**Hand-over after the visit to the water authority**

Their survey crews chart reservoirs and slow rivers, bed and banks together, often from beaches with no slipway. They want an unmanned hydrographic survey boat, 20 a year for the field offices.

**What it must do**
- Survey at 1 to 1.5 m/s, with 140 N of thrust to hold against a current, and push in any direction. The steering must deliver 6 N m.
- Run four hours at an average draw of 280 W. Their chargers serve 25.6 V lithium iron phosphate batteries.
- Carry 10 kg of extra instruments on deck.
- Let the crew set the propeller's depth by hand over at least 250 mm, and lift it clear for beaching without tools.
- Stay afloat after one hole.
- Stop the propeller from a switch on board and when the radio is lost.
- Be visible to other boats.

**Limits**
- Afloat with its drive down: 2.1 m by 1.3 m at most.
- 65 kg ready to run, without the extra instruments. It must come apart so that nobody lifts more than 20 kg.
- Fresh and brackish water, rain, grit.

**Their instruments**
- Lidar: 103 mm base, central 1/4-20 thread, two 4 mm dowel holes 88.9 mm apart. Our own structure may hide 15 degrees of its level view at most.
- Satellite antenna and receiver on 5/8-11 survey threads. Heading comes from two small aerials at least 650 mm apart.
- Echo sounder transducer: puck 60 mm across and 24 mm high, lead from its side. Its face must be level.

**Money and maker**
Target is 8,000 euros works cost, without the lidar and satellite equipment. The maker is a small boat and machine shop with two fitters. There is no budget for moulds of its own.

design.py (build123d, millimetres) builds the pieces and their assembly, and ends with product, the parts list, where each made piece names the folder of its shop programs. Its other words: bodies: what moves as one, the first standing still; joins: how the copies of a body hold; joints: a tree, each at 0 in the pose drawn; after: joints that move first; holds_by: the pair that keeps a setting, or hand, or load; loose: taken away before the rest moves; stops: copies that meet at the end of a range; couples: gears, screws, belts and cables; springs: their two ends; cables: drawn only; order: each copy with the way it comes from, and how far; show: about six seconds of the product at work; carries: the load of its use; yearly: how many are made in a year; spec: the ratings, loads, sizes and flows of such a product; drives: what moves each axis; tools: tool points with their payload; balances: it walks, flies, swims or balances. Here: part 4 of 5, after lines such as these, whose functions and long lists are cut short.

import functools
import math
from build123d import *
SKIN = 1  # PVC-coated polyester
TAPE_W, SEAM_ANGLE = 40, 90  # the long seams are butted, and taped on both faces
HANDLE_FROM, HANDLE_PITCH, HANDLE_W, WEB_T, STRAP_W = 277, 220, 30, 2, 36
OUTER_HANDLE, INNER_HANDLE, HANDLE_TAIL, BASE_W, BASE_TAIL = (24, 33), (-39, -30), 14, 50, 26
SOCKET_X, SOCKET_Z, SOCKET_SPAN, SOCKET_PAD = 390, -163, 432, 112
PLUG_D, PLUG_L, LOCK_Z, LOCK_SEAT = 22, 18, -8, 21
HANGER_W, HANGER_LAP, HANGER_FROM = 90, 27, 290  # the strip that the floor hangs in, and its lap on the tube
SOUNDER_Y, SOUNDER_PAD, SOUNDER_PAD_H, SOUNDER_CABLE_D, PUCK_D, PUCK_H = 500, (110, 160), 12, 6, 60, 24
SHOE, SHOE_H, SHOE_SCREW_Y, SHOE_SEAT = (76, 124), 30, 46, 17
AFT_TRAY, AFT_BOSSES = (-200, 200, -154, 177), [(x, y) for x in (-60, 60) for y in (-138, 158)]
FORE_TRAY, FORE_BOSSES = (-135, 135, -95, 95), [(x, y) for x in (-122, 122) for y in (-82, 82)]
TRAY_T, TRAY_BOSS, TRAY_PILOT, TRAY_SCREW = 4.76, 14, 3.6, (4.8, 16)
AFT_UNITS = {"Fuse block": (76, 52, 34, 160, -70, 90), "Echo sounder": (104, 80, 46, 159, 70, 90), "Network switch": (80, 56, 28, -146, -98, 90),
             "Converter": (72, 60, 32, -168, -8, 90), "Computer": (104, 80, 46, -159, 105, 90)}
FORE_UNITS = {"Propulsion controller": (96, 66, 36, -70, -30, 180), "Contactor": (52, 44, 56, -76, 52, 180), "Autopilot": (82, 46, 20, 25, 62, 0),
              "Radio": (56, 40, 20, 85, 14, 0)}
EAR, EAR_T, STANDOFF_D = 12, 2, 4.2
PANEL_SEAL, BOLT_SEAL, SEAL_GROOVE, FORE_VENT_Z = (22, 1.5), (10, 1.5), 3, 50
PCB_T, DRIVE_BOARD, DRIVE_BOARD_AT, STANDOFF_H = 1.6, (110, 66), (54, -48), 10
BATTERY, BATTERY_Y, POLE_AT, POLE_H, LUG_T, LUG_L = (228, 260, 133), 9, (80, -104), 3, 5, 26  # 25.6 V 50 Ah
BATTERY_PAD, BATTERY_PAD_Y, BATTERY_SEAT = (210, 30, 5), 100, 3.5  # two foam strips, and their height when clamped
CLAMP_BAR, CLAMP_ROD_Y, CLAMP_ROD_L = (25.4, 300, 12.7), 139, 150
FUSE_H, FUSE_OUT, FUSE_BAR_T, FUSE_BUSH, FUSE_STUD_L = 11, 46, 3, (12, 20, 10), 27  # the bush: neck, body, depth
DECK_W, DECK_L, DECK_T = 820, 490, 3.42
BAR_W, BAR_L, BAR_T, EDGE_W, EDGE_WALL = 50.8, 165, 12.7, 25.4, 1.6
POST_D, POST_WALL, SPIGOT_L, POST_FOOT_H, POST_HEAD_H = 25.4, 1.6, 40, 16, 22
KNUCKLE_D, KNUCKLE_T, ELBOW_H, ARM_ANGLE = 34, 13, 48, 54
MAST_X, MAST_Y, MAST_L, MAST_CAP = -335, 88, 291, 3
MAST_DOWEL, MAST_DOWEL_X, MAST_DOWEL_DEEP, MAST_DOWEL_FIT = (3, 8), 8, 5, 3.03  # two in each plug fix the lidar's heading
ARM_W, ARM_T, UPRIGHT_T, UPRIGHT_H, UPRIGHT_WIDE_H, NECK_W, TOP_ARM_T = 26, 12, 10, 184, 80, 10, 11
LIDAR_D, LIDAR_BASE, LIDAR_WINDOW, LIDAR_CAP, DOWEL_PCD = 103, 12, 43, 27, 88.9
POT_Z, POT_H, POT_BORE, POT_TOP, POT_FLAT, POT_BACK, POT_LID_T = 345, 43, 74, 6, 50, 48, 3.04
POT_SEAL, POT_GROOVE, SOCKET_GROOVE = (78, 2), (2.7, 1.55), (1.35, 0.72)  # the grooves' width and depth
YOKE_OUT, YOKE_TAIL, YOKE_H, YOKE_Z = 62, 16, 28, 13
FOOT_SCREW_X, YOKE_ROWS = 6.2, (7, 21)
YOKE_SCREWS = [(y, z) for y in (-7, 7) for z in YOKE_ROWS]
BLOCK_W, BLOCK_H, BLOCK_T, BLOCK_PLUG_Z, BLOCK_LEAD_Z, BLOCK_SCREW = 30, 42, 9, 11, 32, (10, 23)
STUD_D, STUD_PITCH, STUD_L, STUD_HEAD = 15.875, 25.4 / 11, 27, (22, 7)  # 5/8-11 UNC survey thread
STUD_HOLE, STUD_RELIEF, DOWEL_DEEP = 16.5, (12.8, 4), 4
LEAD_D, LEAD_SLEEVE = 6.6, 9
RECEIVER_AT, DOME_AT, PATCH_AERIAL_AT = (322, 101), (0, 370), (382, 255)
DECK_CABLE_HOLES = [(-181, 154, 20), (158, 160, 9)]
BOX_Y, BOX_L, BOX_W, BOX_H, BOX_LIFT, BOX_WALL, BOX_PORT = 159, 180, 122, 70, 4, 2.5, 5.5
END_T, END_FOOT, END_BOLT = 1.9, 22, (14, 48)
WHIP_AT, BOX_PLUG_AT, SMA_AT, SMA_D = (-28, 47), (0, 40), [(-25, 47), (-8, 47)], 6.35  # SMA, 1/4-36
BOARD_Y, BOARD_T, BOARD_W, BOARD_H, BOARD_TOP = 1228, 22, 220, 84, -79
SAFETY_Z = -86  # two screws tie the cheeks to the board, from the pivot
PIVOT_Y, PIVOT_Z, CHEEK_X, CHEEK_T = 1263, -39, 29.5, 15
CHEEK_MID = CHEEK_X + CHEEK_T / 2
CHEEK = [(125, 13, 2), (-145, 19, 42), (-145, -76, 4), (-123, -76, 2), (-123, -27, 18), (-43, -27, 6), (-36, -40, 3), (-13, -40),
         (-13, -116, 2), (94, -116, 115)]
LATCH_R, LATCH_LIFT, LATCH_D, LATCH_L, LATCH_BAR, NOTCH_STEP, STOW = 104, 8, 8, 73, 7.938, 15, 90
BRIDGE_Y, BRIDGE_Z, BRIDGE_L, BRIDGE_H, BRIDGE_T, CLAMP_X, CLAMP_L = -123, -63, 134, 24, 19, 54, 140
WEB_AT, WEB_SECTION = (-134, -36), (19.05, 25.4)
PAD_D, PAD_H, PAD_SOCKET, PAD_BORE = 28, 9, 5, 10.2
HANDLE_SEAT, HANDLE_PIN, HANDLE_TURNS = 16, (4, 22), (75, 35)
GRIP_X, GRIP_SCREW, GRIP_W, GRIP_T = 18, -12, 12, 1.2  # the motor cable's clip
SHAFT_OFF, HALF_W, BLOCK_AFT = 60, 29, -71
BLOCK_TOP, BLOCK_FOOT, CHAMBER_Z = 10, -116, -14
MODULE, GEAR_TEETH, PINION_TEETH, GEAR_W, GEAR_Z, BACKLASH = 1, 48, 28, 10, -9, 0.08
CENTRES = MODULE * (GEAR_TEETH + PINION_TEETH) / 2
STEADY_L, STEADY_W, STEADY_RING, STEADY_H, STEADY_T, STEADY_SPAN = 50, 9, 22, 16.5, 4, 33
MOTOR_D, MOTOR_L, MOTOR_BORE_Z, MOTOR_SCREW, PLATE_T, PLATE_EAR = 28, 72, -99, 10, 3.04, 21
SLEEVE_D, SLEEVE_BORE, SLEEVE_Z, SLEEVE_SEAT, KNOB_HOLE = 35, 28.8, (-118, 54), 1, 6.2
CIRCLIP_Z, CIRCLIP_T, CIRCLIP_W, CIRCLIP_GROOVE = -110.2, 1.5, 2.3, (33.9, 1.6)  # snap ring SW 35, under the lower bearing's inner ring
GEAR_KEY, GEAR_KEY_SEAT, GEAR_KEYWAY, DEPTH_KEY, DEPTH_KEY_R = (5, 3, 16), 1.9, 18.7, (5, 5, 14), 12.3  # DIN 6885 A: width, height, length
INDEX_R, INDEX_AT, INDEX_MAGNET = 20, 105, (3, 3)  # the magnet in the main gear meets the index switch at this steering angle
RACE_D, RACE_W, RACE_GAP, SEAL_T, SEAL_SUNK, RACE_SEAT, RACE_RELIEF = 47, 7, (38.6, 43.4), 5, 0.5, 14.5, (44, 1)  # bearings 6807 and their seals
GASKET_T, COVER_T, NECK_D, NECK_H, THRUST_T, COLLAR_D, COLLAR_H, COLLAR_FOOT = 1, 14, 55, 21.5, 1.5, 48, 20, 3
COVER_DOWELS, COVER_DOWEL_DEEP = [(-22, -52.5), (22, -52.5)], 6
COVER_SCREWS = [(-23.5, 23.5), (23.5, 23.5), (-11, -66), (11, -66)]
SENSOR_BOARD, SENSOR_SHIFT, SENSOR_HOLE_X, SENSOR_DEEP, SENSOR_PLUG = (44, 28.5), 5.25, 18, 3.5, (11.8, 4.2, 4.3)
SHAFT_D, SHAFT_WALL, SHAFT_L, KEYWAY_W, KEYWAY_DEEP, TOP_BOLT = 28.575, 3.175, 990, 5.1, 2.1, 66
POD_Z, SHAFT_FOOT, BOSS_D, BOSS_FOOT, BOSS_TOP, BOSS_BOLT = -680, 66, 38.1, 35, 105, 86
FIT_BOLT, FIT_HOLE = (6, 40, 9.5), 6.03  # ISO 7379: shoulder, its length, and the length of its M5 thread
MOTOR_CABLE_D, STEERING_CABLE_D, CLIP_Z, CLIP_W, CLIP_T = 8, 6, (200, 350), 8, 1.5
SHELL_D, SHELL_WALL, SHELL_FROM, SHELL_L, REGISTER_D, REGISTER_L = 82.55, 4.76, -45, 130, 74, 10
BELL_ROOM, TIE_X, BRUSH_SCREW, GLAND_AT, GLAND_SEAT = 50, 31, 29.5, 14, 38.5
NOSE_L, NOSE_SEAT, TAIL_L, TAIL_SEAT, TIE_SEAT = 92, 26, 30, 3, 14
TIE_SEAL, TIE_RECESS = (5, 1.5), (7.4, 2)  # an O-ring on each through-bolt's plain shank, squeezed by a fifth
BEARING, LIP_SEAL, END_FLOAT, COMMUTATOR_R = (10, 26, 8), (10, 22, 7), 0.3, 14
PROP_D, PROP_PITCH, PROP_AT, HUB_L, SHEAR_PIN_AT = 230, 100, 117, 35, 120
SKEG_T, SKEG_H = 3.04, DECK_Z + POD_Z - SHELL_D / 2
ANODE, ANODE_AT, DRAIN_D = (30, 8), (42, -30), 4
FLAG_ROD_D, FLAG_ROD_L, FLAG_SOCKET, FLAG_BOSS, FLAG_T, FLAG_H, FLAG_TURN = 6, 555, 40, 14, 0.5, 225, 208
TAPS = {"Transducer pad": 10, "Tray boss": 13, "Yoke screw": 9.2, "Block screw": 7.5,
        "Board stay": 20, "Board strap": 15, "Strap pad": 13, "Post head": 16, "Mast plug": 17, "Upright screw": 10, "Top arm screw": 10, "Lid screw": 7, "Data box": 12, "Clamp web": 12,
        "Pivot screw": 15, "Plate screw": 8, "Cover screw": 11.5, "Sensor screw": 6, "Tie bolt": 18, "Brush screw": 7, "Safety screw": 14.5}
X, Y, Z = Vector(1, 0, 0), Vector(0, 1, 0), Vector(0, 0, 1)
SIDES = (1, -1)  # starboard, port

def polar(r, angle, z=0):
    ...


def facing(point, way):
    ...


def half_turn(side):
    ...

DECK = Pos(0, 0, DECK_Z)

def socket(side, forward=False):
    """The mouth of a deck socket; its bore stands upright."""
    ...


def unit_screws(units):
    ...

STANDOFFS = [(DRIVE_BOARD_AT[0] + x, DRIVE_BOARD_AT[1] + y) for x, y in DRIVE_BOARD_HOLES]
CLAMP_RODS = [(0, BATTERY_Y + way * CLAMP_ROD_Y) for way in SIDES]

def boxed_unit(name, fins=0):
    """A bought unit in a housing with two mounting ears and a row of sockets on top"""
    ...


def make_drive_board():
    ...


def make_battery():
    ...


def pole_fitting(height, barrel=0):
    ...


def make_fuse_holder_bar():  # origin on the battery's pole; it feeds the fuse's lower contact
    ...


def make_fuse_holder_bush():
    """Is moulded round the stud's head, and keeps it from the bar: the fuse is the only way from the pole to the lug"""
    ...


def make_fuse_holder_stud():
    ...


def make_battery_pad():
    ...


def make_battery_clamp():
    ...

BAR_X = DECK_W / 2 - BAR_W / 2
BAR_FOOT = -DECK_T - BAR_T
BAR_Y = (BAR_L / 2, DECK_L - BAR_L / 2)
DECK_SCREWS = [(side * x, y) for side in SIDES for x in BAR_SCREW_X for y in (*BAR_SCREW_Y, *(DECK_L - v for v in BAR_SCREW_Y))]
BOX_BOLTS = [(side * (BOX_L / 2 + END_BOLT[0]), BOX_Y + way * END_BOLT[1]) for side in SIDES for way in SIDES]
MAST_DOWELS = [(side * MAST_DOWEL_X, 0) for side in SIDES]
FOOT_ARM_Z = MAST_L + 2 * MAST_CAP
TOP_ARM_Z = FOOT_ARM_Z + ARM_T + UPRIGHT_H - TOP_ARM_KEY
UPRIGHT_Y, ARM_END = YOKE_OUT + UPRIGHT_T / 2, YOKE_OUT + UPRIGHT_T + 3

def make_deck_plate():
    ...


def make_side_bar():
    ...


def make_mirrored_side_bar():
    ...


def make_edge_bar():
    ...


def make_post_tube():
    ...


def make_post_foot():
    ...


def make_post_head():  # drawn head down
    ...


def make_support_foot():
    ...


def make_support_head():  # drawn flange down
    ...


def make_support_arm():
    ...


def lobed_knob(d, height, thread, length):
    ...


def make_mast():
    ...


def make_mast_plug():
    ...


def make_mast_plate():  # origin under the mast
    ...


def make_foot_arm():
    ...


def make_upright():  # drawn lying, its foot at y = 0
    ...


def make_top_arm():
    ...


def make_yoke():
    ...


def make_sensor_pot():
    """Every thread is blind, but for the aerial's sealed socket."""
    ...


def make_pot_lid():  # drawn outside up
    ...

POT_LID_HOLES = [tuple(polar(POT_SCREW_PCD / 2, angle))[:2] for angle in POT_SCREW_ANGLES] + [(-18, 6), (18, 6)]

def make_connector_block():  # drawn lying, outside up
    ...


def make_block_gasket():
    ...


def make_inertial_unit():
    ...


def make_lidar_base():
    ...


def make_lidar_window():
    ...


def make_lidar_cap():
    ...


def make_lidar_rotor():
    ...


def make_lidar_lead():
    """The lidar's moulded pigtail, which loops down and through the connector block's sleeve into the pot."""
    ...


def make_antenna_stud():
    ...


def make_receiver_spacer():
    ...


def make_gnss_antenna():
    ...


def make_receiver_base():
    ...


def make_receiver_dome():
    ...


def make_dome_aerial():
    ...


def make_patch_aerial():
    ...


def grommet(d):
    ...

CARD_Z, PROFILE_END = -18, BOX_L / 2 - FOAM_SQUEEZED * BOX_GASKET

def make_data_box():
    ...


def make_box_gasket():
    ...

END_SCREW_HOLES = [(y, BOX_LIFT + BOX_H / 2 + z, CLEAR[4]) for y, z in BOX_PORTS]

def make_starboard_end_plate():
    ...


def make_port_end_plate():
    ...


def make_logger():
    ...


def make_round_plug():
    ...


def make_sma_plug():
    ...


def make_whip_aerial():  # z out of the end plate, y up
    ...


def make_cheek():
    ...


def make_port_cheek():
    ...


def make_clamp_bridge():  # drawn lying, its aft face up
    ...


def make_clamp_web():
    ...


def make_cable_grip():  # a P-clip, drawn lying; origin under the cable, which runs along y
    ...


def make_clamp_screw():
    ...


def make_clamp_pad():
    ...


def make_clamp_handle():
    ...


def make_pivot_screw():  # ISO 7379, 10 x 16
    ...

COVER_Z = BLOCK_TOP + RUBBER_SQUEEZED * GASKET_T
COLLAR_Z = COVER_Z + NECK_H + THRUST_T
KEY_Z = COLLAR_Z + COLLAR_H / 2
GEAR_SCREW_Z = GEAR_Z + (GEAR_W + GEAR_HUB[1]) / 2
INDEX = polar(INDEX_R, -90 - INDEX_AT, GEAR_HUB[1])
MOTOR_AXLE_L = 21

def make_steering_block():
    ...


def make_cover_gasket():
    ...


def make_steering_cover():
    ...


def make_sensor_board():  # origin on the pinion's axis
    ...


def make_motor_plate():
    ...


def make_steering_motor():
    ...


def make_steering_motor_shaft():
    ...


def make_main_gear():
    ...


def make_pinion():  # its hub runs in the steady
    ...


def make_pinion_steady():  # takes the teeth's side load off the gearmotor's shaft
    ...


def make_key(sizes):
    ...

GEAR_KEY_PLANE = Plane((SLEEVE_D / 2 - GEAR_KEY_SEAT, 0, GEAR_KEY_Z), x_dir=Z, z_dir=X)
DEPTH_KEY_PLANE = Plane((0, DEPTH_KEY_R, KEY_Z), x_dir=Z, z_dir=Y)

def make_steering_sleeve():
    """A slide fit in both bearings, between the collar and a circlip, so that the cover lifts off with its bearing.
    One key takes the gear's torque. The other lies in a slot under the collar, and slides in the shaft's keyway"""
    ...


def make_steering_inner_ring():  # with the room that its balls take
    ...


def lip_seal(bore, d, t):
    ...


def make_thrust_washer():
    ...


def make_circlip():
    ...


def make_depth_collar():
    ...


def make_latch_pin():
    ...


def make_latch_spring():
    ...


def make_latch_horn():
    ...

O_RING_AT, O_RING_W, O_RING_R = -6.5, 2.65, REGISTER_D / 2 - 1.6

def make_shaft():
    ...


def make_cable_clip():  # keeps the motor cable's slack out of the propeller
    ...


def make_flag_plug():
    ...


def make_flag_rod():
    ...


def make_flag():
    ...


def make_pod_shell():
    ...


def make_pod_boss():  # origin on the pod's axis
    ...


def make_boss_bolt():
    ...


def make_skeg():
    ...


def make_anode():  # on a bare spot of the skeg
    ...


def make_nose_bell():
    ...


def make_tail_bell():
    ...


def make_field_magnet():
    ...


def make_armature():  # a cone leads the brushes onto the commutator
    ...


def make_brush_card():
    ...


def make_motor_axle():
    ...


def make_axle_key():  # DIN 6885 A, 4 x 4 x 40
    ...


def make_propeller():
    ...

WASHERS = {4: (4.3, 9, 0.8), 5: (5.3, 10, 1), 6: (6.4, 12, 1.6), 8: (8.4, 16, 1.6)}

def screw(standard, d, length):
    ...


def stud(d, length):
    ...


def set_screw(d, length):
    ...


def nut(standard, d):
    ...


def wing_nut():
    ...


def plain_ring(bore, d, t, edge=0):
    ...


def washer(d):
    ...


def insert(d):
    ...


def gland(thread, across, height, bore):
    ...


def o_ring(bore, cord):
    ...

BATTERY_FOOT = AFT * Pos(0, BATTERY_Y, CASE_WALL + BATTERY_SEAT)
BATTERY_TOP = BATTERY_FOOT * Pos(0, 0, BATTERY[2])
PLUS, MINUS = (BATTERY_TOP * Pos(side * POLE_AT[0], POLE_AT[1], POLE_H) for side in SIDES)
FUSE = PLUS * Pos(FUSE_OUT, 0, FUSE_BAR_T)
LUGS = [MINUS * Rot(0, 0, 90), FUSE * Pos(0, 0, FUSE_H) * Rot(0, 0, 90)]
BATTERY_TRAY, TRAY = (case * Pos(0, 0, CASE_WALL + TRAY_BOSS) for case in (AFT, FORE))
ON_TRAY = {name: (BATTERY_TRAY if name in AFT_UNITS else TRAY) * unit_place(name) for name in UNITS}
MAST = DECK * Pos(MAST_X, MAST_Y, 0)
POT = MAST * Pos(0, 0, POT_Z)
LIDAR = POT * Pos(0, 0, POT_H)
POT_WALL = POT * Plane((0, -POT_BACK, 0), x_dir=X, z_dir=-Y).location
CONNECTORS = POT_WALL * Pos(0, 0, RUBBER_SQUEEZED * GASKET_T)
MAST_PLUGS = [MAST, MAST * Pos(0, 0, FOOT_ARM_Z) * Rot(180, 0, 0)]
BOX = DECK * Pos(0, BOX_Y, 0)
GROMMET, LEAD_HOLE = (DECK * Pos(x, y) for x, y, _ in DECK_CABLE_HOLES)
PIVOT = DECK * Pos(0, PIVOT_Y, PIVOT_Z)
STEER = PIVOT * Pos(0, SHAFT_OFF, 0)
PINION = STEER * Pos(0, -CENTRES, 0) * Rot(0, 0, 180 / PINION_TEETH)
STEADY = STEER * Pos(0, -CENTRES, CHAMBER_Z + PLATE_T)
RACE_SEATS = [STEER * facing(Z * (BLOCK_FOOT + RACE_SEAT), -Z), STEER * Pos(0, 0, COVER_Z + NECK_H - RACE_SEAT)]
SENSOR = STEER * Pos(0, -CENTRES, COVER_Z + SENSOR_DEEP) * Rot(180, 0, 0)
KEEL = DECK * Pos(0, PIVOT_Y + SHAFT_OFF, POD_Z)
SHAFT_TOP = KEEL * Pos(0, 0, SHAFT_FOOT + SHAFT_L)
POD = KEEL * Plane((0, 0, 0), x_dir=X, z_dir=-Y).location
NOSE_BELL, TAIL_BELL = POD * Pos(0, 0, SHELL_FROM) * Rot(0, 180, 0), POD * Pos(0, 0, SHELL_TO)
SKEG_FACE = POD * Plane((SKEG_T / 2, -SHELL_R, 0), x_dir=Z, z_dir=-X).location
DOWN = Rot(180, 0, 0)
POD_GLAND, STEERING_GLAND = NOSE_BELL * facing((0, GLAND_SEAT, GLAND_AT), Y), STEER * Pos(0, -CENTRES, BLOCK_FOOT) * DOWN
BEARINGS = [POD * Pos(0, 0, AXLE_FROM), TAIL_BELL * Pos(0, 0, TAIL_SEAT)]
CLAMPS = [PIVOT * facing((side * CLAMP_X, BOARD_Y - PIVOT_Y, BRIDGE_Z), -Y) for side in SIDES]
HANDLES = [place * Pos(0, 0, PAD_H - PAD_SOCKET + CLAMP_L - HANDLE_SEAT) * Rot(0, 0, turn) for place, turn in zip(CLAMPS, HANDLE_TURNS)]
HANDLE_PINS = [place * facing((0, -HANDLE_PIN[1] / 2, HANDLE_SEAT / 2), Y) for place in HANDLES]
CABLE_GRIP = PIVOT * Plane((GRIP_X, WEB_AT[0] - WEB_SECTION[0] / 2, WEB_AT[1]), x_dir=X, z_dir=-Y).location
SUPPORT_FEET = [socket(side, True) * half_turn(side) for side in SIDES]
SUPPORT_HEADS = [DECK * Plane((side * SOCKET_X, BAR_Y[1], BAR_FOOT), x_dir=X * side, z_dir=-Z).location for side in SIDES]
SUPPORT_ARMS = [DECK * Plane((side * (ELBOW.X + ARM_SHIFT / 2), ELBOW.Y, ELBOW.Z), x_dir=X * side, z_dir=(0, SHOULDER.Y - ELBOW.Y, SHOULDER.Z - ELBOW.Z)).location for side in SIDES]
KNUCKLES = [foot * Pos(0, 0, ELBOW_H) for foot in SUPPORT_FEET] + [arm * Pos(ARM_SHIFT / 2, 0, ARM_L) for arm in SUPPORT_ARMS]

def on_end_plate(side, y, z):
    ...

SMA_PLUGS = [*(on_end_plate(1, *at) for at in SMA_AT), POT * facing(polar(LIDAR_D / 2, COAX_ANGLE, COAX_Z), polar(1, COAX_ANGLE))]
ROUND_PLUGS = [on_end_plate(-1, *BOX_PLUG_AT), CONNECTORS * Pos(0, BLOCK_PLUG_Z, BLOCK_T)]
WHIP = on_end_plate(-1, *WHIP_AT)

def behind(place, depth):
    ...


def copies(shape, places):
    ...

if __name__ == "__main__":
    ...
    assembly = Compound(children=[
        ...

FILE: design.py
        *copies(screw("TAPPING", *TRAY_SCREW), [tray * Pos(x, y, TRAY_T) for tray, bosses in ((BATTERY_TRAY, AFT_BOSSES), (TRAY, FORE_BOSSES)) for x, y in bosses]),  # Tray screw
        *copies(plain_ring(3, STANDOFF_D, STANDOFF_H), [TRAY * Pos(x, y) for x, y in STANDOFFS]),  # Standoff
        TRAY * Pos(*DRIVE_BOARD_AT, STANDOFF_H) * make_drive_board(),  # Drive board-1
        *copies(screw("ISO7380", 3, 6), [TRAY * Pos(x, y, STANDOFF_H + PCB_T) for x, y in STANDOFFS]),  # Board screw
        ON_TRAY["Propulsion controller"] * boxed_unit("Propulsion controller", 10),  # Propulsion controller-1
        ON_TRAY["Contactor"] * boxed_unit("Contactor"),  # Contactor-1
        ON_TRAY["Fuse block"] * boxed_unit("Fuse block"),  # Fuse block-1
        ON_TRAY["Converter"] * boxed_unit("Converter", 8),  # Converter-1
        ON_TRAY["Autopilot"] * boxed_unit("Autopilot"),  # Autopilot-1
        ON_TRAY["Radio"] * boxed_unit("Radio"),  # Radio-1
        ON_TRAY["Echo sounder"] * boxed_unit("Echo sounder"),  # Echo sounder-1
        ON_TRAY["Computer"] * boxed_unit("Computer", 12),  # Computer-1
        ON_TRAY["Network switch"] * boxed_unit("Network switch"),  # Network switch-1
        *copies(screw("ISO7380", 4, 6), [tray * Pos(point + Z * EAR_T) for tray, units in ((BATTERY_TRAY, AFT_UNITS), (TRAY, FORE_UNITS)) for point in unit_screws(units)]),  # Unit screw
        *copies(make_battery_pad(), [BATTERY_FOOT * Pos(0, way * BATTERY_PAD_Y, -BATTERY_SEAT) for way in SIDES]),  # Battery pad
        BATTERY_FOOT * make_battery(),  # Battery-1
        *copies(stud(5, CLAMP_ROD_L), [BATTERY_TRAY * Pos(x, y, CLAMP_ROD_L) for x, y in CLAMP_RODS]),  # Clamp rod
        *copies(nut("ISO4032", 5), [BATTERY_TRAY * Pos(x, y, TRAY_T) for x, y in CLAMP_RODS]),  # Rod nut
        BATTERY_TOP * make_battery_clamp(),  # Battery clamp-1
        *copies(wing_nut(), [BATTERY_TOP * Pos(0, way * CLAMP_ROD_Y, CLAMP_BAR[2]) for way in SIDES]),  # Clamp nut
        PLUS * make_fuse_holder_bar(),  # Fuse holder bar-1
        PLUS * Pos(FUSE_OUT, 0) * make_fuse_holder_bush(),  # Fuse holder bush-1
        PLUS * Pos(FUSE_OUT, 0) * make_fuse_holder_stud(),  # Fuse holder stud-1
        FUSE * pole_fitting(FUSE_H),  # Terminal fuse-1
        *copies(pole_fitting(LUG_T, LUG_L), LUGS),  # Battery lug
        LUGS[1] * Pos(0, 0, LUG_T) * nut("ISO10511", 8),  # Fuse nut-1
        *copies(screw("ISO7380", 8, 16), [MINUS * Pos(0, 0, LUG_T), PLUS * Pos(0, 0, FUSE_BAR_T)]),  # Pole screw

        DECK * Pos(0, 0, -DECK_T) * make_deck_plate(),  # Deck plate-1
        *copies(make_side_bar(), [DECK * Pos(side * BAR_X, y, -DECK_T) * half_turn(side) for side, y in zip(SIDES, BAR_Y)]),  # Side bar
        *copies(make_mirrored_side_bar(), [DECK * Pos(side * BAR_X, y, -DECK_T) * half_turn(side) for side, y in zip(SIDES, BAR_Y[::-1])]),  # Mirrored side bar
        *copies(make_edge_bar(), [DECK * Pos(0, y, -DECK_T - BAR_T / 2) for y in (EDGE_W / 2, DECK_L - EDGE_W / 2)]),  # Edge bar
        *copies(screw("ISO7380", 5, 12), [DECK * Pos(x, y) for x, y in DECK_SCREWS]),  # Deck screw
        *copies(make_post_foot(), [socket(side) for side in SIDES]),  # Post foot
        *copies(make_post_tube(), [socket(side) * Pos(0, 0, POST_FOOT_H) for side in SIDES]),  # Post tube
        *copies(make_post_head(), [DECK * Pos(side * SOCKET_X, BAR_Y[0], BAR_FOOT) * DOWN for side in SIDES]),  # Post head
        *copies(make_support_foot(), SUPPORT_FEET),  # Support foot
        *copies(insert(5), [place * facing((PLUG_D / 2 - 0.5, 0, LOCK_Z), X) for place in SUPPORT_FEET]),  # Foot insert
        *copies(insert(8), [place * DOWN for place in SUPPORT_HEADS]),  # Head insert
        *copies(make_support_arm(), SUPPORT_ARMS),  # Support arm
        *copies(make_support_head(), SUPPORT_HEADS),  # Support head
        *copies(lobed_knob(30, 13, 6, 2 * KNUCKLE_T), [place * facing(X * KNUCKLE_T, X) for place in KNUCKLES]),  # Knuckle knob
        *copies(nut("ISO10511", 6), [place * Plane(X * (7 - KNUCKLE_T), x_dir=Y, z_dir=-X).location for place in KNUCKLES]),  # Knuckle nut
        *copies(screw("ISO10642", 8, 25), [DECK * Pos(side * SOCKET_X, y, -DECK_T) for y in BAR_Y for side in SIDES]),  # Post screw
        *copies(screw("ISO4762", 5, 25), [socket(side, forward) * facing((side * LOCK_SEAT, 0, LOCK_Z), X * side) for forward in (False, True) for side in SIDES]),  # Lock screw
        *copies(make_mast_plug(), MAST_PLUGS),  # Mast plug
        *copies(plain_ring(0, *MAST_DOWEL, 0.3), [plug * Pos(x, y, MAST_DOWEL_DEEP - MAST_DOWEL[1]) for plug in MAST_PLUGS for x, y in MAST_DOWELS]),  # Mast dowel
        MAST * Pos(0, 0, MAST_CAP) * make_mast(),  # Mast-1
        MAST * Pos(0, 0, -DECK_T) * make_mast_plate(),  # Mast plate-1
        behind(MAST, -BAR_FOOT) * washer(8),  # Mast washer-1
        behind(MAST, WASHERS[8][2] - BAR_FOOT) * screw("ISO4762", 8, 30),  # Mast screw-1
        MAST * Pos(0, 0, FOOT_ARM_Z) * make_foot_arm(),  # Foot arm-1
        MAST * Pos(0, 0, FOOT_ARM_Z + ARM_T) * screw("ISO10642", 8, 25),  # Foot arm screw-1
        MAST * Plane((0, YOKE_OUT + UPRIGHT_T, FOOT_ARM_Z + ARM_T), x_dir=-X, z_dir=Y).location * make_upright(),  # Upright-1
        *copies(screw("ISO10642", 5, 20), [MAST * Pos(side * FOOT_SCREW_X, UPRIGHT_Y, FOOT_ARM_Z) * DOWN for side in SIDES]),  # Upright screw
        POT * Pos(0, 0, YOKE_Z) * make_yoke(),  # Yoke-1
        *copies(screw("ISO10642", 5, 20), [POT * facing((0, YOKE_OUT + UPRIGHT_T, YOKE_Z + z), Y) for z in YOKE_ROWS]),  # Yoke bolt
        MAST * Pos(0, 0, TOP_ARM_Z) * make_top_arm(),  # Top arm-1
        MAST * Pos(0, UPRIGHT_Y, TOP_ARM_Z + TOP_ARM_T) * screw("ISO10642", 5, 16),  # Top arm screw-1
        MAST * Pos(0, 0, TOP_ARM_Z + TOP_ARM_T) * make_gnss_antenna(),  # GNSS antenna-1
        *copies(make_antenna_stud(), [MAST * Pos(0, 0, TOP_ARM_Z), DECK * Pos(*RECEIVER_AT, -DECK_T)]),  # Antenna stud
        POT * make_sensor_pot(),  # Sensor pot-1
        *copies(screw("ISO10642", 4, 20), [POT * facing((side * YOKE_OUT, y, YOKE_Z + z), X * side) for side in SIDES for y, z in YOKE_SCREWS]),  # Yoke screw
        POT * Rot(0, 180, 0) * make_pot_lid(),  # Pot lid-1
        POT * Pos(0, 0, POT_GROOVE[1] / 2) * o_ring(*POT_SEAL),  # Pot seal-1
        LIDAR * Pos(0, 0, -0.4 * BOLT_SEAL[1]) * o_ring(*BOLT_SEAL),  # Pot screw seal-1
        POT_WALL * make_block_gasket(),  # Block gasket-1
        *copies(screw("ISO10642", 3, 8), [behind(POT * Pos(x, y), POT_LID_T) for x, y in POT_LID_HOLES]),  # Lid screw
        POT * make_inertial_unit(),  # Inertial unit-1
        CONNECTORS * make_connector_block(),  # Connector block-1
        behind(CONNECTORS * Pos(0, BLOCK_LEAD_Z, BLOCK_T), 0) * plain_ring(LEAD_D - 0.3, LEAD_SLEEVE + 0.2, BLOCK_T),  # Lead sleeve-1
        *copies(screw("ISO10642", 3, 16), [CONNECTORS * Pos(side * BLOCK_SCREW[0], BLOCK_SCREW[1], BLOCK_T) for side in SIDES]),  # Block screw
        *copies(plain_ring(0, 4, 8, 0.3), [LIDAR * Pos(polar(side * DOWEL_PCD / 2, 45, -DOWEL_DEEP)) for side in SIDES]),  # Lidar dowel
        LIDAR * make_lidar_base(),  # Lidar base-1
        LIDAR * Pos(0, 0, LIDAR_BASE) * make_lidar_window(),  # Lidar window-1
        LIDAR * Pos(0, 0, LIDAR_BASE + LIDAR_WINDOW) * make_lidar_cap(),  # Lidar cap-1
        LIDAR * Pos(0, 0, LIDAR_BASE + 3) * make_lidar_rotor(),  # Lidar rotor-1
        LIDAR * make_lidar_lead(),  # Lidar lead-1
        behind(LIDAR, POT_TOP) * screw("ISO4762", 6.35, 12.7),  # Lidar screw-1
        DECK * Pos(*RECEIVER_AT) * make_receiver_spacer(),  # Receiver spacer-1
        DECK * Pos(*RECEIVER_AT, TOP_ARM_T - DECK_T) * make_receiver_base(),  # Receiver base-1
        DECK * Pos(*RECEIVER_AT, TOP_ARM_T - DECK_T + 40) * make_receiver_dome(),  # Receiver dome-1
        DECK * Pos(*DOME_AT) * make_dome_aerial(),  # Dome aerial-1
        behind(DECK * Pos(*DOME_AT), DECK_T) * nut("ISO4035", 12),  # Dome nut-1
        *copies(make_patch_aerial(), [DECK * Pos(side * PATCH_AERIAL_AT[0], PATCH_AERIAL_AT[1]) for side in SIDES]),  # Patch aerial
        GROMMET * grommet(DECK_CABLE_HOLES[0][2]),  # Grommet-1
        LEAD_HOLE * grommet(DECK_CABLE_HOLES[1][2]),  # Small grommet-1
        BOX * Pos(0, 0, BOX_LIFT + BOX_H / 2) * make_data_box(),  # Data box-1
        BOX * Pos(0, 0, BOX_LIFT + BOX_H / 2 + CARD_Z) * make_logger(),  # Logger-1
        *copies(make_box_gasket(), [BOX * Plane((side * BOX_L / 2, 0, BOX_LIFT + BOX_H / 2), x_dir=Y * -side, z_dir=X * -side).location for side in SIDES]),  # Box gasket
        BOX * Pos(BOX_L / 2, 0, 0) * make_starboard_end_plate(),  # Starboard end plate-1
        BOX * Pos(-BOX_L / 2, 0, 0) * half_turn(-1) * make_port_end_plate(),  # Port end plate-1
        *copies(screw("ISO7380", 4, 10), [on_end_plate(side, y, z) for side in SIDES for y, z, _ in END_SCREW_HOLES]),  # End screw
        *copies(screw("ISO7380", 4, 12), [DECK * Pos(x, y, END_T) for x, y in BOX_BOLTS]),  # Box bolt
        *copies(nut("ISO10511", 4), [behind(DECK * Pos(x, y), DECK_T) for x, y in BOX_BOLTS]),  # Box nut
        WHIP * make_whip_aerial(),  # Whip aerial-1
        *copies(make_sma_plug(), SMA_PLUGS),  # SMA plug
        *copies(nut("panel", SMA_D), [behind(place, END_T) for place in (*SMA_PLUGS[:2], WHIP)]),  # SMA nut
        *copies(make_round_plug(), ROUND_PLUGS),  # Round plug
        behind(ROUND_PLUGS[0], END_T) * nut("ISO4035", 12),  # Round plug nut-1
        *copies(o_ring(SMA_D, 1), [place * Pos(0, 0, SOCKET_GROOVE[1] / 2) for place in (*SMA_PLUGS, WHIP)]),  # SMA seal
        *copies(o_ring(12, 1), [place * Pos(0, 0, SOCKET_GROOVE[1] / 2) for place in ROUND_PLUGS]),  # Round plug seal

        PIVOT * Pos(CHEEK_X, 0, 0) * make_cheek(),  # Cheek-1
        PIVOT * Pos(-CHEEK_X, 0, 0) * make_port_cheek(),  # Port cheek-1
        PIVOT * Plane((0, BRIDGE_Y, BRIDGE_Z), x_dir=X, z_dir=-Y).location * make_clamp_bridge(),  # Clamp bridge-1
        *copies(screw("ISO4762", 6, 40), [PIVOT * facing((side * CHEEK_MID, CHEEK[2][0], BRIDGE_Z), -Y) for side in SIDES]),  # Bridge screw
        *copies(screw("ISO10642", 6, 35), [PIVOT * facing((side * CHEEK_MID, BOARD_Y - PIVOT_Y, SAFETY_Z), -Y) for side in SIDES]),  # Safety screw
        PIVOT * Pos(0, *WEB_AT) * make_clamp_web(),  # Clamp web-1
        *copies(screw("ISO10642", 5, 25), [PIVOT * facing((side * (CHEEK_X + CHEEK_T), *WEB_AT), X * side) for side in SIDES]),  # Web screw
        *copies(make_clamp_pad(), CLAMPS),  # Clamp pad
        *copies(make_clamp_screw(), [place * Pos(0, 0, HANDLE_SEAT) for place in HANDLES]),  # Clamp screw
        *copies(make_clamp_handle(), HANDLES),  # Clamp handle
        *copies(plain_ring(0, *HANDLE_PIN, 0.4), HANDLE_PINS),  # Handle pin
        CABLE_GRIP * make_cable_grip(),  # Cable grip-1
        CABLE_GRIP * Pos(GRIP_SCREW, 0, 2 * GRIP_T) * screw("ISO7380", 4, 12),  # Grip screw-1
        *copies(make_pivot_screw(), [PIVOT * facing(X * side * (HALF_W + 16), X * side) for side in SIDES]),  # Pivot screw
        STEER * make_steering_block(),  # Steering block-1
        STEER * Pos(0, 0, BLOCK_TOP) * make_cover_gasket(),  # Cover gasket-1
        *copies(plain_ring(0, 4, 12, 0.3), [STEER * Pos(x, y, BLOCK_TOP - COVER_DOWEL_DEEP) for x, y in COVER_DOWELS]),  # Cover dowel
        STEER * Pos(0, 0, COVER_Z) * make_steering_cover(),  # Steering cover-1

        *copies(screw("ISO4762", 3, 25), [STEER * Pos(x, y, COVER_Z + COVER_T) for x, y in COVER_SCREWS]),  # Cover screw
        *copies(plain_ring(RACE_GAP[1], RACE_D, RACE_W, 0.3), RACE_SEATS),  # Steering outer ring
        *copies(make_steering_inner_ring(), RACE_SEATS),  # Steering inner ring
        *copies(lip_seal(SLEEVE_D - 0.3, RACE_D + 0.2, SEAL_T), [place * Pos(0, 0, RACE_SEAT - SEAL_SUNK) * DOWN for place in RACE_SEATS]),  # Sleeve seal
        STEER * Pos(0, -CENTRES, CHAMBER_Z) * make_motor_plate(),  # Motor plate-1
        STEADY * make_pinion_steady(),  # Pinion steady-1
        *copies(screw("ISO7380", 4, 25), [STEADY * Pos(side * PLATE_EAR, 0, STEADY_H) for side in SIDES]),  # Plate screw
        STEER * Pos(0, -CENTRES, CHAMBER_Z) * make_steering_motor(),  # Steering motor-1
        PINION * Pos(0, 0, CHAMBER_Z) * make_steering_motor_shaft(),  # Steering motor shaft-1
        *copies(screw("ISO10642", 3, 8), [STEER * Pos(0, way * MOTOR_SCREW - CENTRES, CHAMBER_Z + PLATE_T) for way in SIDES]),  # Motor screw
        PINION * Pos(0, 0, GEAR_Z) * make_pinion(),  # Pinion-1
        PINION * Pos(0, 0, CHAMBER_Z + MOTOR_AXLE_L) * plain_ring(0, 5.96, 3, 0.2),  # Sensor magnet-1
        SENSOR * make_sensor_board(),  # Sensor board-1
        *copies(screw("ISO7380", 3, 6), [SENSOR * Pos(side * SENSOR_HOLE_X, 0, PCB_T) for side in SIDES]),  # Sensor screw
        STEER * make_steering_sleeve(),  # Steering sleeve-1
        STEER * Pos(0, 0, GEAR_Z) * make_main_gear(),  # Main gear-1
        STEER * GEAR_KEY_PLANE.location * make_key(GEAR_KEY),  # Gear key-1
        STEER * facing((0, SLEEVE_D / 2 - SLEEVE_SEAT + 6, GEAR_SCREW_Z), Y) * set_screw(4, 6),  # Gear screw-1
        STEER * Pos(INDEX + Z * (GEAR_Z - INDEX_MAGNET[1])) * plain_ring(0, *INDEX_MAGNET, 0.15),  # Index magnet-1
        STEER * DEPTH_KEY_PLANE.location * make_key(DEPTH_KEY),  # Depth key-1
        STEER * Pos(0, 0, COVER_Z + NECK_H) * make_thrust_washer(),  # Thrust washer-1
        STEER * Pos(0, 0, CIRCLIP_Z) * Rot(0, 0, 90) * make_circlip(),  # Circlip-1
        STEER * Pos(0, 0, COLLAR_Z) * make_depth_collar(),  # Depth collar-1
        STEER * facing((SLEEVE_D / 2 - SLEEVE_SEAT + 8, 0, KEY_Z), X) * set_screw(5, 8),  # Key screw-1
        STEER * facing((-SHAFT_D / 2 - 16, 0, KEY_Z), -X) * lobed_knob(22, 15, 6, 16),  # Depth knob-1
        STEERING_GLAND * gland(12, 15, 22, STEERING_CABLE_D),  # Steering gland-1
        PIVOT * Pos(0, 0, -LATCH_R) * Rot(0, 90, 0) * make_latch_pin(),  # Latch pin-1
        PIVOT * Pos(0, 0, COVER_Z + COVER_T + 13) * stud(5, 145),  # Latch rod-1
        PIVOT * Pos(0, 0, LATCH_D / 2 - LATCH_R) * make_latch_spring(),  # Latch spring-1
        PIVOT * Pos(0, 0, COVER_Z + COVER_T) * make_latch_horn(),  # Latch horn-1
        PIVOT * Pos(0, 0, COVER_Z + COVER_T) * DOWN * insert(5),  # Horn insert-1

        KEEL * Pos(0, 0, SHAFT_FOOT) * make_shaft(),  # Shaft-1
        *copies(make_cable_clip(), [KEEL * Pos(0, 0, z) for z in CLIP_Z]),  # Cable clip
        SHAFT_TOP * make_flag_plug(),  # Flag plug-1
        SHAFT_TOP * facing((-SHAFT_D / 2, 0, -TOP_BOLT), -X) * screw("ISO7380", 5, 40),  # Top bolt-1
        SHAFT_TOP * Plane((SHAFT_D / 2, 0, -TOP_BOLT), x_dir=Y, z_dir=X).location * wing_nut(),  # Wing nut-1
        SHAFT_TOP * Pos(0, 0, FLAG_BOSS - FLAG_SOCKET) * make_flag_rod(),  # Flag rod-1
        SHAFT_TOP * Pos(0, 0, FLAG_BOSS - FLAG_SOCKET + FLAG_ROD_L - FLAG_H - 2) * Rot(0, 0, FLAG_TURN) * make_flag(),  # Flag-1
        KEEL * make_pod_boss(),  # Pod boss-1
        *copies(washer(6), [KEEL * facing((side * BOSS_D / 2, 0, BOSS_BOLT), X * side) for side in SIDES]),  # Boss washer
        KEEL * facing((-BOSS_D / 2 - WASHERS[6][2], 0, BOSS_BOLT), -X) * make_boss_bolt(),  # Boss bolt-1
        KEEL * facing((BOSS_D / 2 + WASHERS[6][2], 0, BOSS_BOLT), X) * nut("ISO10511", 5),  # Boss nut-1
        POD * Pos(0, 0, SHELL_FROM) * make_pod_shell(),  # Pod shell-1
        SKEG_FACE * make_skeg(),  # Skeg-1
        SKEG_FACE * Pos(*ANODE_AT, SKEG_T) * make_anode(),  # Anode-1
        SKEG_FACE * Pos(*ANODE_AT, SKEG_T + ANODE[1]) * screw("ISO4762", 5, 20),  # Anode bolt-1
        SKEG_FACE * Pos(*ANODE_AT) * DOWN * nut("ISO10511", 5),  # Anode nut-1
        *copies(make_field_magnet(), [POD * Rot(0, 0, turn) for turn in (30, 210)]),  # Field magnet
        NOSE_BELL * make_nose_bell(),  # Nose bell-1
        TAIL_BELL * make_tail_bell(),  # Tail bell-1
        *copies(o_ring(70, 2), [bell * Pos(0, 0, O_RING_AT + O_RING_W / 2) for bell in (NOSE_BELL, TAIL_BELL)]),  # Bell seal
        *copies(plain_ring(15.7, *BEARING[1:], 0.3), BEARINGS),  # Bearing outer ring
        *copies(plain_ring(BEARING[0], 15.1, BEARING[2]), BEARINGS),  # Bearing inner ring
        TAIL_BELL * Pos(0, 0, TAIL_L - LIP_SEAL[2]) * lip_seal(LIP_SEAL[0] - 0.3, LIP_SEAL[1] + 0.2, LIP_SEAL[2]),  # Axle seal-1
        POD * Pos(0, 0, SHELL_FROM + REGISTER_L) * make_brush_card(),  # Brush card-1
        *copies(screw("ISO7380", 3, 8), [POD * Pos(0, side * BRUSH_SCREW, SHELL_FROM + REGISTER_L + 2.5) for side in SIDES]),  # Brush screw
        *copies(o_ring(*TIE_SEAL), [TAIL_BELL * Pos(side * TIE_X, 0, TIE_SEAT - TIE_RECESS[1] / 2) for side in SIDES]),  # Tie seal
        *copies(washer(5), [TAIL_BELL * Pos(side * TIE_X, 0, TIE_SEAT) for side in SIDES]),  # Tie washer
        *copies(screw("ISO4762", 5, 150), [TAIL_BELL * Pos(side * TIE_X, 0, TIE_SEAT + 1) for side in SIDES]),  # Tie bolt
        POD_GLAND * gland(16, 19, 25, MOTOR_CABLE_D),  # Pod gland-1
        POD * make_motor_axle(),  # Motor axle-1
        POD * make_axle_key(),  # Axle key-1
        POD * make_armature(),  # Armature-1
        POD * facing((-12, 0, SHEAR_PIN_AT), X) * plain_ring(0, 3, 24, 0.3),  # Shear pin-1
        POD * Pos(0, 0, PROP_AT) * make_propeller(),  # Propeller-1
        POD * Pos(0, 0, PROP_AT + HUB_L) * washer(8),  # Propeller washer-1
        POD * Pos(0, 0, PROP_AT + HUB_L + WASHERS[8][2]) * nut("ISO10511", 8),  # Propeller nut-1
    ])


# ---------------------------------------------------------------- the product
def at(place, *point):
    return list((place * Pos(*point or (0, 0, 0))).position)


def toward(place, way=Z):
    return list((place * Pos(way)).position - place.position)


def named(name, first=1, last=None):
    return [f"{name}-{k}" for k in range(first, (last or first) + 1)]


def ones(*names):
    return [f"{name}-1" for name in names]


def twos(*names):
    return [copy for name in names for copy in named(name, 1, 2)]


def joins(kind, these, those):
    return [[this, those if isinstance(those, str) else those[k], kind] for k, this in enumerate(these)]


def put(these, way=None, travel=0):
    return {"put": these, "from": list(way), "travel": travel} if travel else {"put": these}


def each(name, places, travel, first=1):
    """A step for each copy, along its place's z."""
    return [put([f"{name}-{first + k}"], toward(place, Z if travel > 0 else -Z), abs(travel)) for k, place in enumerate(places)]


def group(name, steps, way, travel):
    return [{"group": name, "steps": steps}, put([f"@{name}"], way, travel)]


def made(name, material, finish, **more):
    return {name: {"folder": name.lower().replace(" ", "_"), "material": material, "finish": finish, **more}}


def bought(name, what, finish=None, material=None, grams=None, **more):
    given = {"bought": what, "finish": finish, "material": material, "grams": grams, **more}
    return {name: {key: value for key, value in given.items() if value}}


def thread(male, d, pitch, start, end):
    return [{"male": male, "d": d, "pitch": pitch, "from": [0, 0, start], "to": [0, 0, end]}]


def lidar_part(name, finish, material, grams, **more):
    return bought(name, "spinning lidar, 16 beams, 100 m, 12 V 8 W, with its own motor", finish, material, grams, **more)


ALLOY, SHEET_ALLOY, STAINLESS, STEEL, ACETAL = "aluminium 6061-T6", "aluminium 5052-H32", "stainless steel 316", "mild steel S235", "acetal (POM)"
HULL_BLACK, BLACK, PAINT, ANODISED, YELLOW = "#2b2c31 plastic", "black plastic", "black paint", "black anodised", "#e8a410 plastic"
WEBBING = ("Outer handle", "Port outer handle", "Inner handle", "Port inner handle")
GEARMOTOR = "DC motor 12 V 20 W with planetary gearbox 369:1, 28 mm, 4 N m, 6 N m for short times"
POD_MOTOR = "frameless DC motor 24 V 360 W, 2 N m, 1800 rpm unloaded: ferrite magnets and wound armature"
FUSE_HOLDER = "MRBF fuse holder for a battery's pole, 58 V 300 A, with an insulated M8 stud"
THRUST_SCREW = "thrust screw M10 x 140 with cross hole 4 and captive swivel pad 28"
SMA_PITCH, SCREWS = 25.4 / 36, {
    "ISO10642 M8x40": ["Stay screw"], "ISO10642 M8x35": ["Strap screw"], "ISO7380 M8x25": ["Pad screw"],
    "ISO7089 M6": ["Boss washer"], "ISO10511 M6": ["Knuckle nut"], "ISO7089 M5": ["Tie washer"], "ISO4032 M5": ["Rod nut"], "ROD M5x150": ["Clamp rod"],
    "ISO10642 M5x25": ["Web screw"], "ISO10511 M5": ["Boss nut", "Anode nut"], "ISO7380 M3x16": ["Voltmeter screw"], "ISO10511 M3": ["Voltmeter nut"],
    "ISO4035 M12x1": ["Vent nut", "Dome nut", "Round plug nut"], "STANDOFF M3x10": ["Standoff"],
    "ISO7380 M3x6": ["Board screw", "Sensor screw"], "ISO7380 M4x6": ["Unit screw"], "TAPPING 4.8x16": ["Tray screw"],
    "ISO4762 M5x25": ["Lock screw", "Shoe screw"], "ISO10642 M8x25": ["Post screw", "Foot arm screw"], "ISO7089 M8": ["Mast washer", "Propeller washer"],
    "ISO4762 M8x30": ["Mast screw"], "ISO10642 M4x20": ["Yoke screw"], "ISO10642 M5x20": ["Yoke bolt", "Upright screw"], "ISO10642 M5x16": ["Top arm screw"],
    "ISO10642 M3x8": ["Lid screw", "Motor screw"], "ISO10642 M3x16": ["Block screw"], "ISO2338 4x8": ["Lidar dowel"], "ISO7380 M4x10": ["End screw"],
    "ISO7380 M4x12": ["Box bolt", "Grip screw"], "ISO10511 M4": ["Box nut"], "ISO4762 M6x40": ["Bridge screw"], "ISO10642 M6x35": ["Safety screw"],
    "ISO4762 M3x25": ["Cover screw"], "ISO7380 M4x25": ["Plate screw"], "ISO2338 4x12": ["Cover dowel"], "ISO4026 M4x6": ["Gear screw"],
    "ISO4026 M5x8": ["Key screw"], "ROD M5x145": ["Latch rod"], "ISO7380 M5x40": ["Top bolt"], "DIN315 M5": ["Wing nut", "Clamp nut"],
    "ISO7380 M3x8": ["Brush screw"], "ISO7380 M8x16": ["Pole screw"], "ISO2338 3x24": ["Shear pin"], "ISO10511 M8": ["Propeller nut", "Fuse nut"],
    "ISO2338 3x40": ["Case latch pin"], "ISO2338 3x28": ["Hinge pin"], "ISO2338 3x8": ["Mast dowel"],
    "ISO2338 4x22": ["Handle pin"], "ISO4762 M5x20": ["Anode bolt"]}
MADE = {
    ("fabric", HULL_BLACK): ["Bow bottom", "Bow top", "Baffle", "Seam tape", "Leg tube", "Cone band", "Stern cone", "Valve doubler", "Floor top", "Floor bottom"],
    ("fabric", "#9a9c9e plastic"): ["Reflector"], ("fabric", "#e8240f plastic"): ["Flag"],
    ("PA12", BLACK): ["Oar pin cap", "Transducer shoe", "Support foot", "Support arm", "Support head", "Clamp handle", "Latch horn", "Propeller"],
    (STAINLESS, "stainless steel"): ["Oar pin", "Latch pin", "Motor axle", "Pinion"],
    ("stainless steel 304", "stainless steel"): ["Latch spring"], ("brass C360", "brass"): ["Main gear", "Pinion steady"],
    ("PVC", HULL_BLACK): ["Case chock"],
    (ALLOY, ANODISED): ["Motor board", "Board strap", "Mast plate", "Board stay", "Side bar", "Mirrored side bar", "Edge bar",
                        "Post foot", "Post tube", "Post head", "Antenna stud", "Receiver spacer",
                        "Cheek", "Port cheek", "Clamp bridge", "Clamp web", "Steering block", "Steering cover", "Steering sleeve", "Depth collar", "Shaft",
                        "Nose bell", "Tail bell"],
    (ALLOY, "aluminium"): ["Mast plug", "Foot arm", "Upright", "Yoke", "Top arm", "Sensor pot", "Connector block"],
    (ALLOY, "#e0b010 paint"): ["Mast"], ("aluminium 6063-T6", ANODISED): ["Data box"],
    (SHEET_ALLOY, "aluminium"): ["Tray", "Battery tray", "Pot lid", "Motor plate"], (SHEET_ALLOY, ANODISED): ["Starboard end plate", "Port end plate"],
    (SHEET_ALLOY, "#26272b paint"): ["Deck plate"], (STEEL, PAINT): ["Pod boss", "Pod shell", "Skeg"],
    (ACETAL, BLACK): ["Thrust washer", "Battery clamp"], (ACETAL, "#e8240f plastic"): ["Flag plug"],
    ("rubber EPDM", "black rubber"): ["Cover gasket", "Voltmeter gasket", "Block gasket"], ("foam", "dark grey foam"): ["Battery pad", "Box gasket"], ("FR4", "green"): ["Drive board", "Sensor board"]}
BOUGHT = [
    *(bought(name, "inflatable-boat valve with cap, 44 mm", BLACK, "PVC", 55) for name in ("Valve", "Floor valve")),
    bought("Rubbing strake", "rubbing strake, soft PVC profile 58 x 9, cut to length", "#1d1d20 rubber", "TPE", 1150),  # TPE stands for soft PVC
    *(bought(name, f"seam tape, coated fabric {TAPE_W} x {SKIN}, cut to length, {name.lower()}", HULL_BLACK, "fabric", grams) for name, grams in (
        ("Bow seam tape", 54), ("Outboard seam tape", 152), ("Outboard inner tape", 92), ("Inboard inner tape", 54), ("Leg inner tape", 30),
        ("Cone seam tape", 9), ("Cone inner tape", 10))),
    bought("Floor core", "drop-stitch cloth 94 thick, off the roll, cut to shape", "light grey plastic", "fabric", 420),
    bought("Floor rail", f"rail tape, coated fabric 190 x {SKIN}, cut to length", HULL_BLACK, "fabric", 520),
    bought("Floor hanger", f"coated fabric tape {HANGER_W} x {SKIN}, cut to length", HULL_BLACK, "fabric", 200),
    # The hull's fittings are an inflatable boat's catalogue parts, moulded in PVC with flexible flanges, and solvent-bonded to its PVC skin.
    *(bought(name, f"moulded PVC glue-on {what}", BLACK, "PVC", grams) for name, what, grams in (
        ("Oarlock", "oarlock 94 x 188", 380), ("Oar clip", "oar clip 33", 50), ("Rope eye", "rope eye 20", 95), ("Socket pad", "socket pad 112, right", 210),
        ("Port socket pad", "socket pad 112, left", 210), ("Stay holder", "motor mount holder 19, right", 290), ("Port stay holder", "motor mount holder 19, left", 290))),
    bought("Strap pad", "moulded PVC glue-on pad 110 with M8 insert", BLACK, "PVC", 110,
           threads=[{"male": False, "d": 8, "pitch": 1.25, "from": [0, 0, 0], "to": [0, TAPS["Strap pad"], 0]}]),
    bought("Cone cap", "moulded PVC glue-on end cone 118", HULL_BLACK, "PVC", 150),
    bought("Tracking fin", "moulded soft PVC glue-on tracking fin 86", BLACK, "TPE", 110),
    bought("Transducer pad", "moulded PVC glue-on pad 110 x 160 with two M5 inserts", BLACK, "PVC", 150,
           threads=[{"male": False, "d": 5, "pitch": 0.8, "from": [0, way * SHOE_SCREW_Y, SOUNDER_PAD_H], "to": [0, way * SHOE_SCREW_Y, SOUNDER_PAD_H - TAPS["Transducer pad"]]}
                    for way in SIDES]),
    bought("Cable saddle", "moulded PVC glue-on cable saddle 6", BLACK, "PVC", 3),
    *(bought(name, f"coated fabric tape {BASE_W} x {SKIN}, cut to length, {name.lower()}", HULL_BLACK, "fabric", 40)
      for name in ("Outer handle base", "Port outer handle base", "Inner handle base", "Port inner handle base")),
    *(bought(name, f"polyester webbing {HANDLE_W} x 2, 700 long, {name.lower()}", "#1c1c1e plastic", "fabric", 35)
      for name in WEBBING),
    *(bought(name, f"polyester webbing {STRAP_W} x 2, cut to length, {name.lower()}", "#161618 plastic", "fabric", 35)
      for name in ("Bow strap", "Port bow strap", "Case belt", "Case strap")),
    *(bought(name, "glue-on patch 62 with its D-ring", HULL_BLACK, "fabric", 10) for name in ("Ring patch", "Cone patch")),
    bought("D-ring", "glue-on patch 62 with its D-ring", "stainless steel", STAINLESS, 10),
    *(bought(name, "glue-on patch 62 with its strap loop", HULL_BLACK, "fabric", 10) for name in ("Bow patch", "Port bow patch", "Nose patch", "Case patch")),
    bought("Strap loop", "glue-on patch 62 with its strap loop", "stainless steel", STAINLESS, 14),
    *(bought(name, "glue-on patch 62 with its cam buckle, a sprung clip for webbing", HULL_BLACK, "fabric", 10) for name in ("Buckle patch", "Floor patch")),
    bought("Cam buckle", "glue-on patch 62 with its cam buckle, a sprung clip for webbing", "stainless steel", STAINLESS, 60),
    bought("Transducer", "echo sounder transducer 200 kHz, puck 60 x 24 with a side lead", BLACK, "PVC", 180),
    bought("Plug nut", "lock nut M20 x 1.5", BLACK, "PA6", 3, threads=thread(False, 20, 1.5, 0, 6)),
    # The cases come blank, with their hinges, latches, padlock protectors and panel bosses, and the maker drills their walls. No hole passes their bottoms.
    bought("Battery case", "protector case shell 470 x 406 x 149, drilled", YELLOW, "PP", 1900),
    bought("Battery lid", "protector case lid 470 x 406 x 49", YELLOW, "PP", 1100),
    bought("Electronics case", "protector case shell 378 x 298 x 138, drilled", YELLOW, "PP", 1280),
    bought("Electronics lid", "protector case lid 378 x 298 x 50", YELLOW, "PP", 710),
    bought("Battery seal", "EPDM sponge lid seal for case 470 x 406", "black foam", "foam", 20),
    bought("Electronics seal", "EPDM sponge lid seal for case 378 x 298", "black foam", "foam", 15),
    bought("Panel seal", "ORING 22x1.5"), bought("Pot screw seal", "ORING 10x1.5"), bought("Pot seal", "ORING 78x2"),
    bought("SMA seal", "ORING 6.35x1"), bought("Round plug seal", "ORING 12x1"),
    bought("Case latch", "protector case's swing latch", YELLOW, "PA6", 10),
    bought("Padlock protector", "protector case's padlock eyelet", "stainless steel", STAINLESS, 5),
    # One family of shells, with an insert and a key for each duty: no plug fits a socket that it could harm.
    *(bought(name, f"bulkhead connector M20 with 45 degree plug, IP68, {what}", BLACK, "PA6", 40, threads=thread(True, 20, 1.5, 0, -16)) for name, what in (
        ("Case plug", "2 poles 35 A, key A"), ("Motor plug", "2 poles 35 A, key B"), ("Data plug", "10 poles 5 A for Ethernet and supply, screened"),
        ("Link plug", "8 poles 5 A"), ("Steering plug", "6 poles 5 A"), ("Sounder plug", "3 poles, screened"), ("Aerial plug", "coaxial contact 50 ohm"))),
    bought("Main switch", "main and stop switch, 2 terminals, 48 V 100 A", BLACK, "PA6", 70, threads=thread(True, 20, 1.5, 0, -30)),
    bought("Switch knob", "main and stop switch, 2 terminals, 48 V 100 A", "#c0281e plastic", "PA6", 6),
    bought("Voltmeter", "panel voltmeter 8 to 48 V", BLACK, "ABS", 22),
    bought("Voltmeter window", "panel voltmeter 8 to 48 V", "#ff2a1a plastic", "acrylic", 1),
    bought("Case vent", "pressure vent M12 x 1", BLACK, "PA6", 8, threads=thread(True, 12, 1, 0, -12)),
    bought("Propulsion controller", "reversing PWM motor controller 24 V 40 A with a current limit, set to 20 A", "aluminium", ALLOY, 320),
    bought("Contactor", "contactor 100 A, coil 12 V 0.4 A", BLACK, "PA6-GF30", 260),
    bought("Fuse block", "fuse block 100 A with negative bus, fuses 25 and 7.5 A", BLACK, "PBT-GF30", 180),
    bought("Converter", "DC converter, 18 to 36 V in, 12 V 10 A and 5 V 3 A out, each outlet fused at 3 A", "aluminium", ALLOY, 280),
    bought("Autopilot", "autopilot that takes its heading from GNSS, 5 V 2 W", "#404448 plastic", "ABS", 75),
    bought("Radio", "control and telemetry radio 868 MHz, 5 V 1 W", "#2050a0 plastic", "ABS", 45),
    bought("Echo sounder", "survey echo sounder module 200 kHz, 12 V 6 W", "grey paint", ALLOY, 520),
    bought("Computer", "fanless computer 12 V 15 W", ANODISED, ALLOY, 650),
    bought("Network switch", "Ethernet switch, 5 ports, 12 V 3 W", "grey paint", ALLOY, 190),
    bought("Battery", "LiFePO4 battery 25.6 V 50 Ah with protection board and thermistor", "dark grey plastic", "ABS", 10200,
           threads=[{"male": False, "d": 8, "pitch": 1.25, "from": [side * POLE_AT[0], POLE_AT[1], BATTERY[2] + POLE_H], "to": [side * POLE_AT[0], POLE_AT[1], BATTERY[2] + POLE_H - 14]}
                    for side in SIDES]),
    bought("Fuse holder bar", FUSE_HOLDER, "copper", "copper", 35), bought("Fuse holder bush", FUSE_HOLDER, BLACK, "PA6-GF30", 4),
    bought("Fuse holder stud", FUSE_HOLDER, "stainless steel", STAINLESS, 17, threads=thread(True, 8, 1.25, FUSE_BAR_T + 5, FUSE_BAR_T + FUSE_STUD_L)),
    bought("Terminal fuse", "battery terminal fuse (MRBF) 30 A, M8", "#c0281e plastic", "PA6", 25), bought("Battery lug", "insulated cable lug 4 mm2, M8", BLACK, "copper", 12),
    bought("Deck screw", "ISO7380 M5x12", "blackened steel", STAINLESS),
    bought("Knuckle knob", "lobed clamp knob 30, M6 x 26", BLACK, "PA6", 16, threads=thread(True, 6, 1, 0, -2 * KNUCKLE_T)),
    bought("Depth knob", "lobed clamp knob 22, M6 x 16", BLACK, "PA6", 10, threads=thread(True, 6, 1, 0, -16)),
    bought("GNSS antenna", "GNSS survey antenna 158 mm, 5/8-11, TNC", "white plastic", "ASA", 420, threads=thread(False, STUD_D, STUD_PITCH, 0, 18)),
    bought("Receiver base", "GNSS RTK receiver with its own cell and radio, 5/8-11", "#5f7a4a paint", ALLOY, 700, threads=thread(False, STUD_D, STUD_PITCH, 0, 18)),
    bought("Receiver dome", "GNSS RTK receiver with its own cell and radio, 5/8-11", "white plastic", "ASA", 150),
    bought("Inertial unit", "inertial unit with GNSS receiver and lidar interface, 12 V 2 W", "#d06010 paint", ALLOY, 70,
           threads=[{"male": False, "d": 3, "pitch": 0.5, "from": [x, y, 0], "to": [x, y, 7]} for x, y in POT_LID_HOLES[-2:]]),
    lidar_part("Lidar base", "aluminium", ALLOY, 260, threads=thread(False, 6.35, 1.27, 0, 9)),
    lidar_part("Lidar window", "#0c2a52 plastic", "PC", 45), lidar_part("Lidar cap", "aluminium", ALLOY, 150),
    lidar_part("Lidar rotor", ANODISED, ALLOY, 365), lidar_part("Lidar lead", BLACK, "PVC", 10),
    bought("Lidar screw", "socket cap screw 1/4-20 x 1/2", "stainless steel", STAINLESS, 6, threads=thread(True, 6.35, 1.27, 0, -12.7)),
    bought("Dome aerial", "dome aerial 868 MHz, M12 stud", BLACK, "ASA", 210, threads=thread(True, 12, 1, 0, -16)),
    bought("Patch aerial", "self-adhesive GNSS patch aerial", BLACK, "ASA", 60),
    bought("Whip aerial", "LTE whip aerial with SMA bulkhead socket", BLACK, "PVC", 32, threads=thread(True, SMA_D, SMA_PITCH, 0, -7)),
    bought("SMA plug", "SMA bulkhead socket with its plug", "brass", "brass C360", 6, threads=thread(True, SMA_D, SMA_PITCH, 0, -7)),
    bought("SMA nut", "SMA nut 1/4-36", "brass", "brass C360", 0.4, threads=thread(False, SMA_D, SMA_PITCH, 0, 2)),
    bought("Round plug", "keyed push-pull socket M12 x 1 with its plug, 10 poles, 5 A", "chrome", "brass C360", 28, threads=thread(True, 12, 1, 0, -9)),
    bought("Grommet", "rubber grommet for a 20 mm hole", "black rubber", "rubber EPDM", 2),
    bought("Small grommet", "rubber grommet for a 9 mm hole", "black rubber", "rubber EPDM", 0.5),
    bought("Lead sleeve", "rubber sleeve 6.3 x 9.2 x 9", "black rubber", "rubber EPDM", 0.3),
    bought("Logger", "logger computer with two GNSS receivers and LTE modem, 12 V 10 W", "#1f6b3a plastic", "FR4", 260),
    bought("Clamp screw", THRUST_SCREW, "stainless steel", STAINLESS, 70, threads=thread(True, 10, 1.5, 0, PAD_SOCKET - CLAMP_L)),
    bought("Clamp pad", THRUST_SCREW, "stainless steel", STAINLESS, 26),
    bought("Pivot screw", "ISO 7379 shoulder screw 10 x 16, M8", "stainless steel", STAINLESS, 24, threads=thread(True, 8, 1.25, -16, -29)),
    bought("Sleeve seal", "lip seal 35 x 47 x 5", "black rubber", "rubber NBR", 6), bought("Axle seal", "lip seal 10 x 22 x 7", "black rubber", "rubber NBR", 4),
    bought("Steering motor", GEARMOTOR, "steel", "steel C45", 230,
           threads=[{"male": False, "d": 3, "pitch": 0.5, "from": [0, way * MOTOR_SCREW, 0], "to": [0, way * MOTOR_SCREW, -7]} for way in SIDES]),
    bought("Steering motor shaft", GEARMOTOR, "steel", "steel C45", 6),
    bought("Sensor magnet", "MAGNET 6x3"),  # magnetised across its diameter
    bought("Steering gland", "GLAND M12", BLACK), bought("Pod gland", "GLAND M16", BLACK),
    bought("Foot insert", "INSERT M5x8"), bought("Horn insert", "INSERT M5x8"), bought("Head insert", "INSERT M8x12"),
    *(bought(name, "ball bearing 6000-2RS, sealed", "steel", "bearing steel 100Cr6", grams) for name, grams in (("Bearing outer ring", 13), ("Bearing inner ring", 6))),
    *(bought(name, "ball bearing 6807-2RS, 35 x 47 x 7, sealed", "steel", "bearing steel 100Cr6", grams) for name, grams in (("Steering outer ring", 14), ("Steering inner ring", 15))),
    bought("Gear key", "low parallel key DIN 6885-3 A 5 x 3 x 16", "stainless steel", STAINLESS, 2), bought("Index magnet", "MAGNET 3x3"),
    bought("Depth key", "parallel key DIN 6885 A 5 x 5 x 14", "stainless steel", STAINLESS, 3), bought("Anode", "zinc button anode 30 x 8", "zinc", "zinc", 32),
    bought("Bell seal", "ORING 70x2"), bought("Tie seal", "ORING 5x1.5"),
    bought("Boss bolt", "ISO 7379 shoulder screw 6 x 40, M5", "stainless steel", STAINLESS, 13, threads=thread(True, 5, 0.8, -FIT_BOLT[1], -sum(FIT_BOLT[1:]))),
    bought("Circlip", "circlip without lugs (snap ring SW 35), 35 x 1.5", "stainless steel", "stainless spring steel 301", 3, flexible=True),
    bought("Cable clip", "double cable tie for a tube and a cable beside it", BLACK, "PA6", 2),
    bought("Cable grip", "P-clip for 8 mm cable", BLACK, "PA6", 1.5),
    bought("Flag rod", "glass-fibre rod 6 x 555", "#d8c49a plastic", "PA6-GF30", 30),
    bought("Field magnet", POD_MOTOR, "dark grey", "ferrite", 200),
    bought("Armature", POD_MOTOR, "copper", "electrical steel M400-50A", 1250),
    bought("Brush card", "brush card with two sprung carbon brushes, 24 V 30 A", "#6b4a2a plastic", "bakelite", 45),
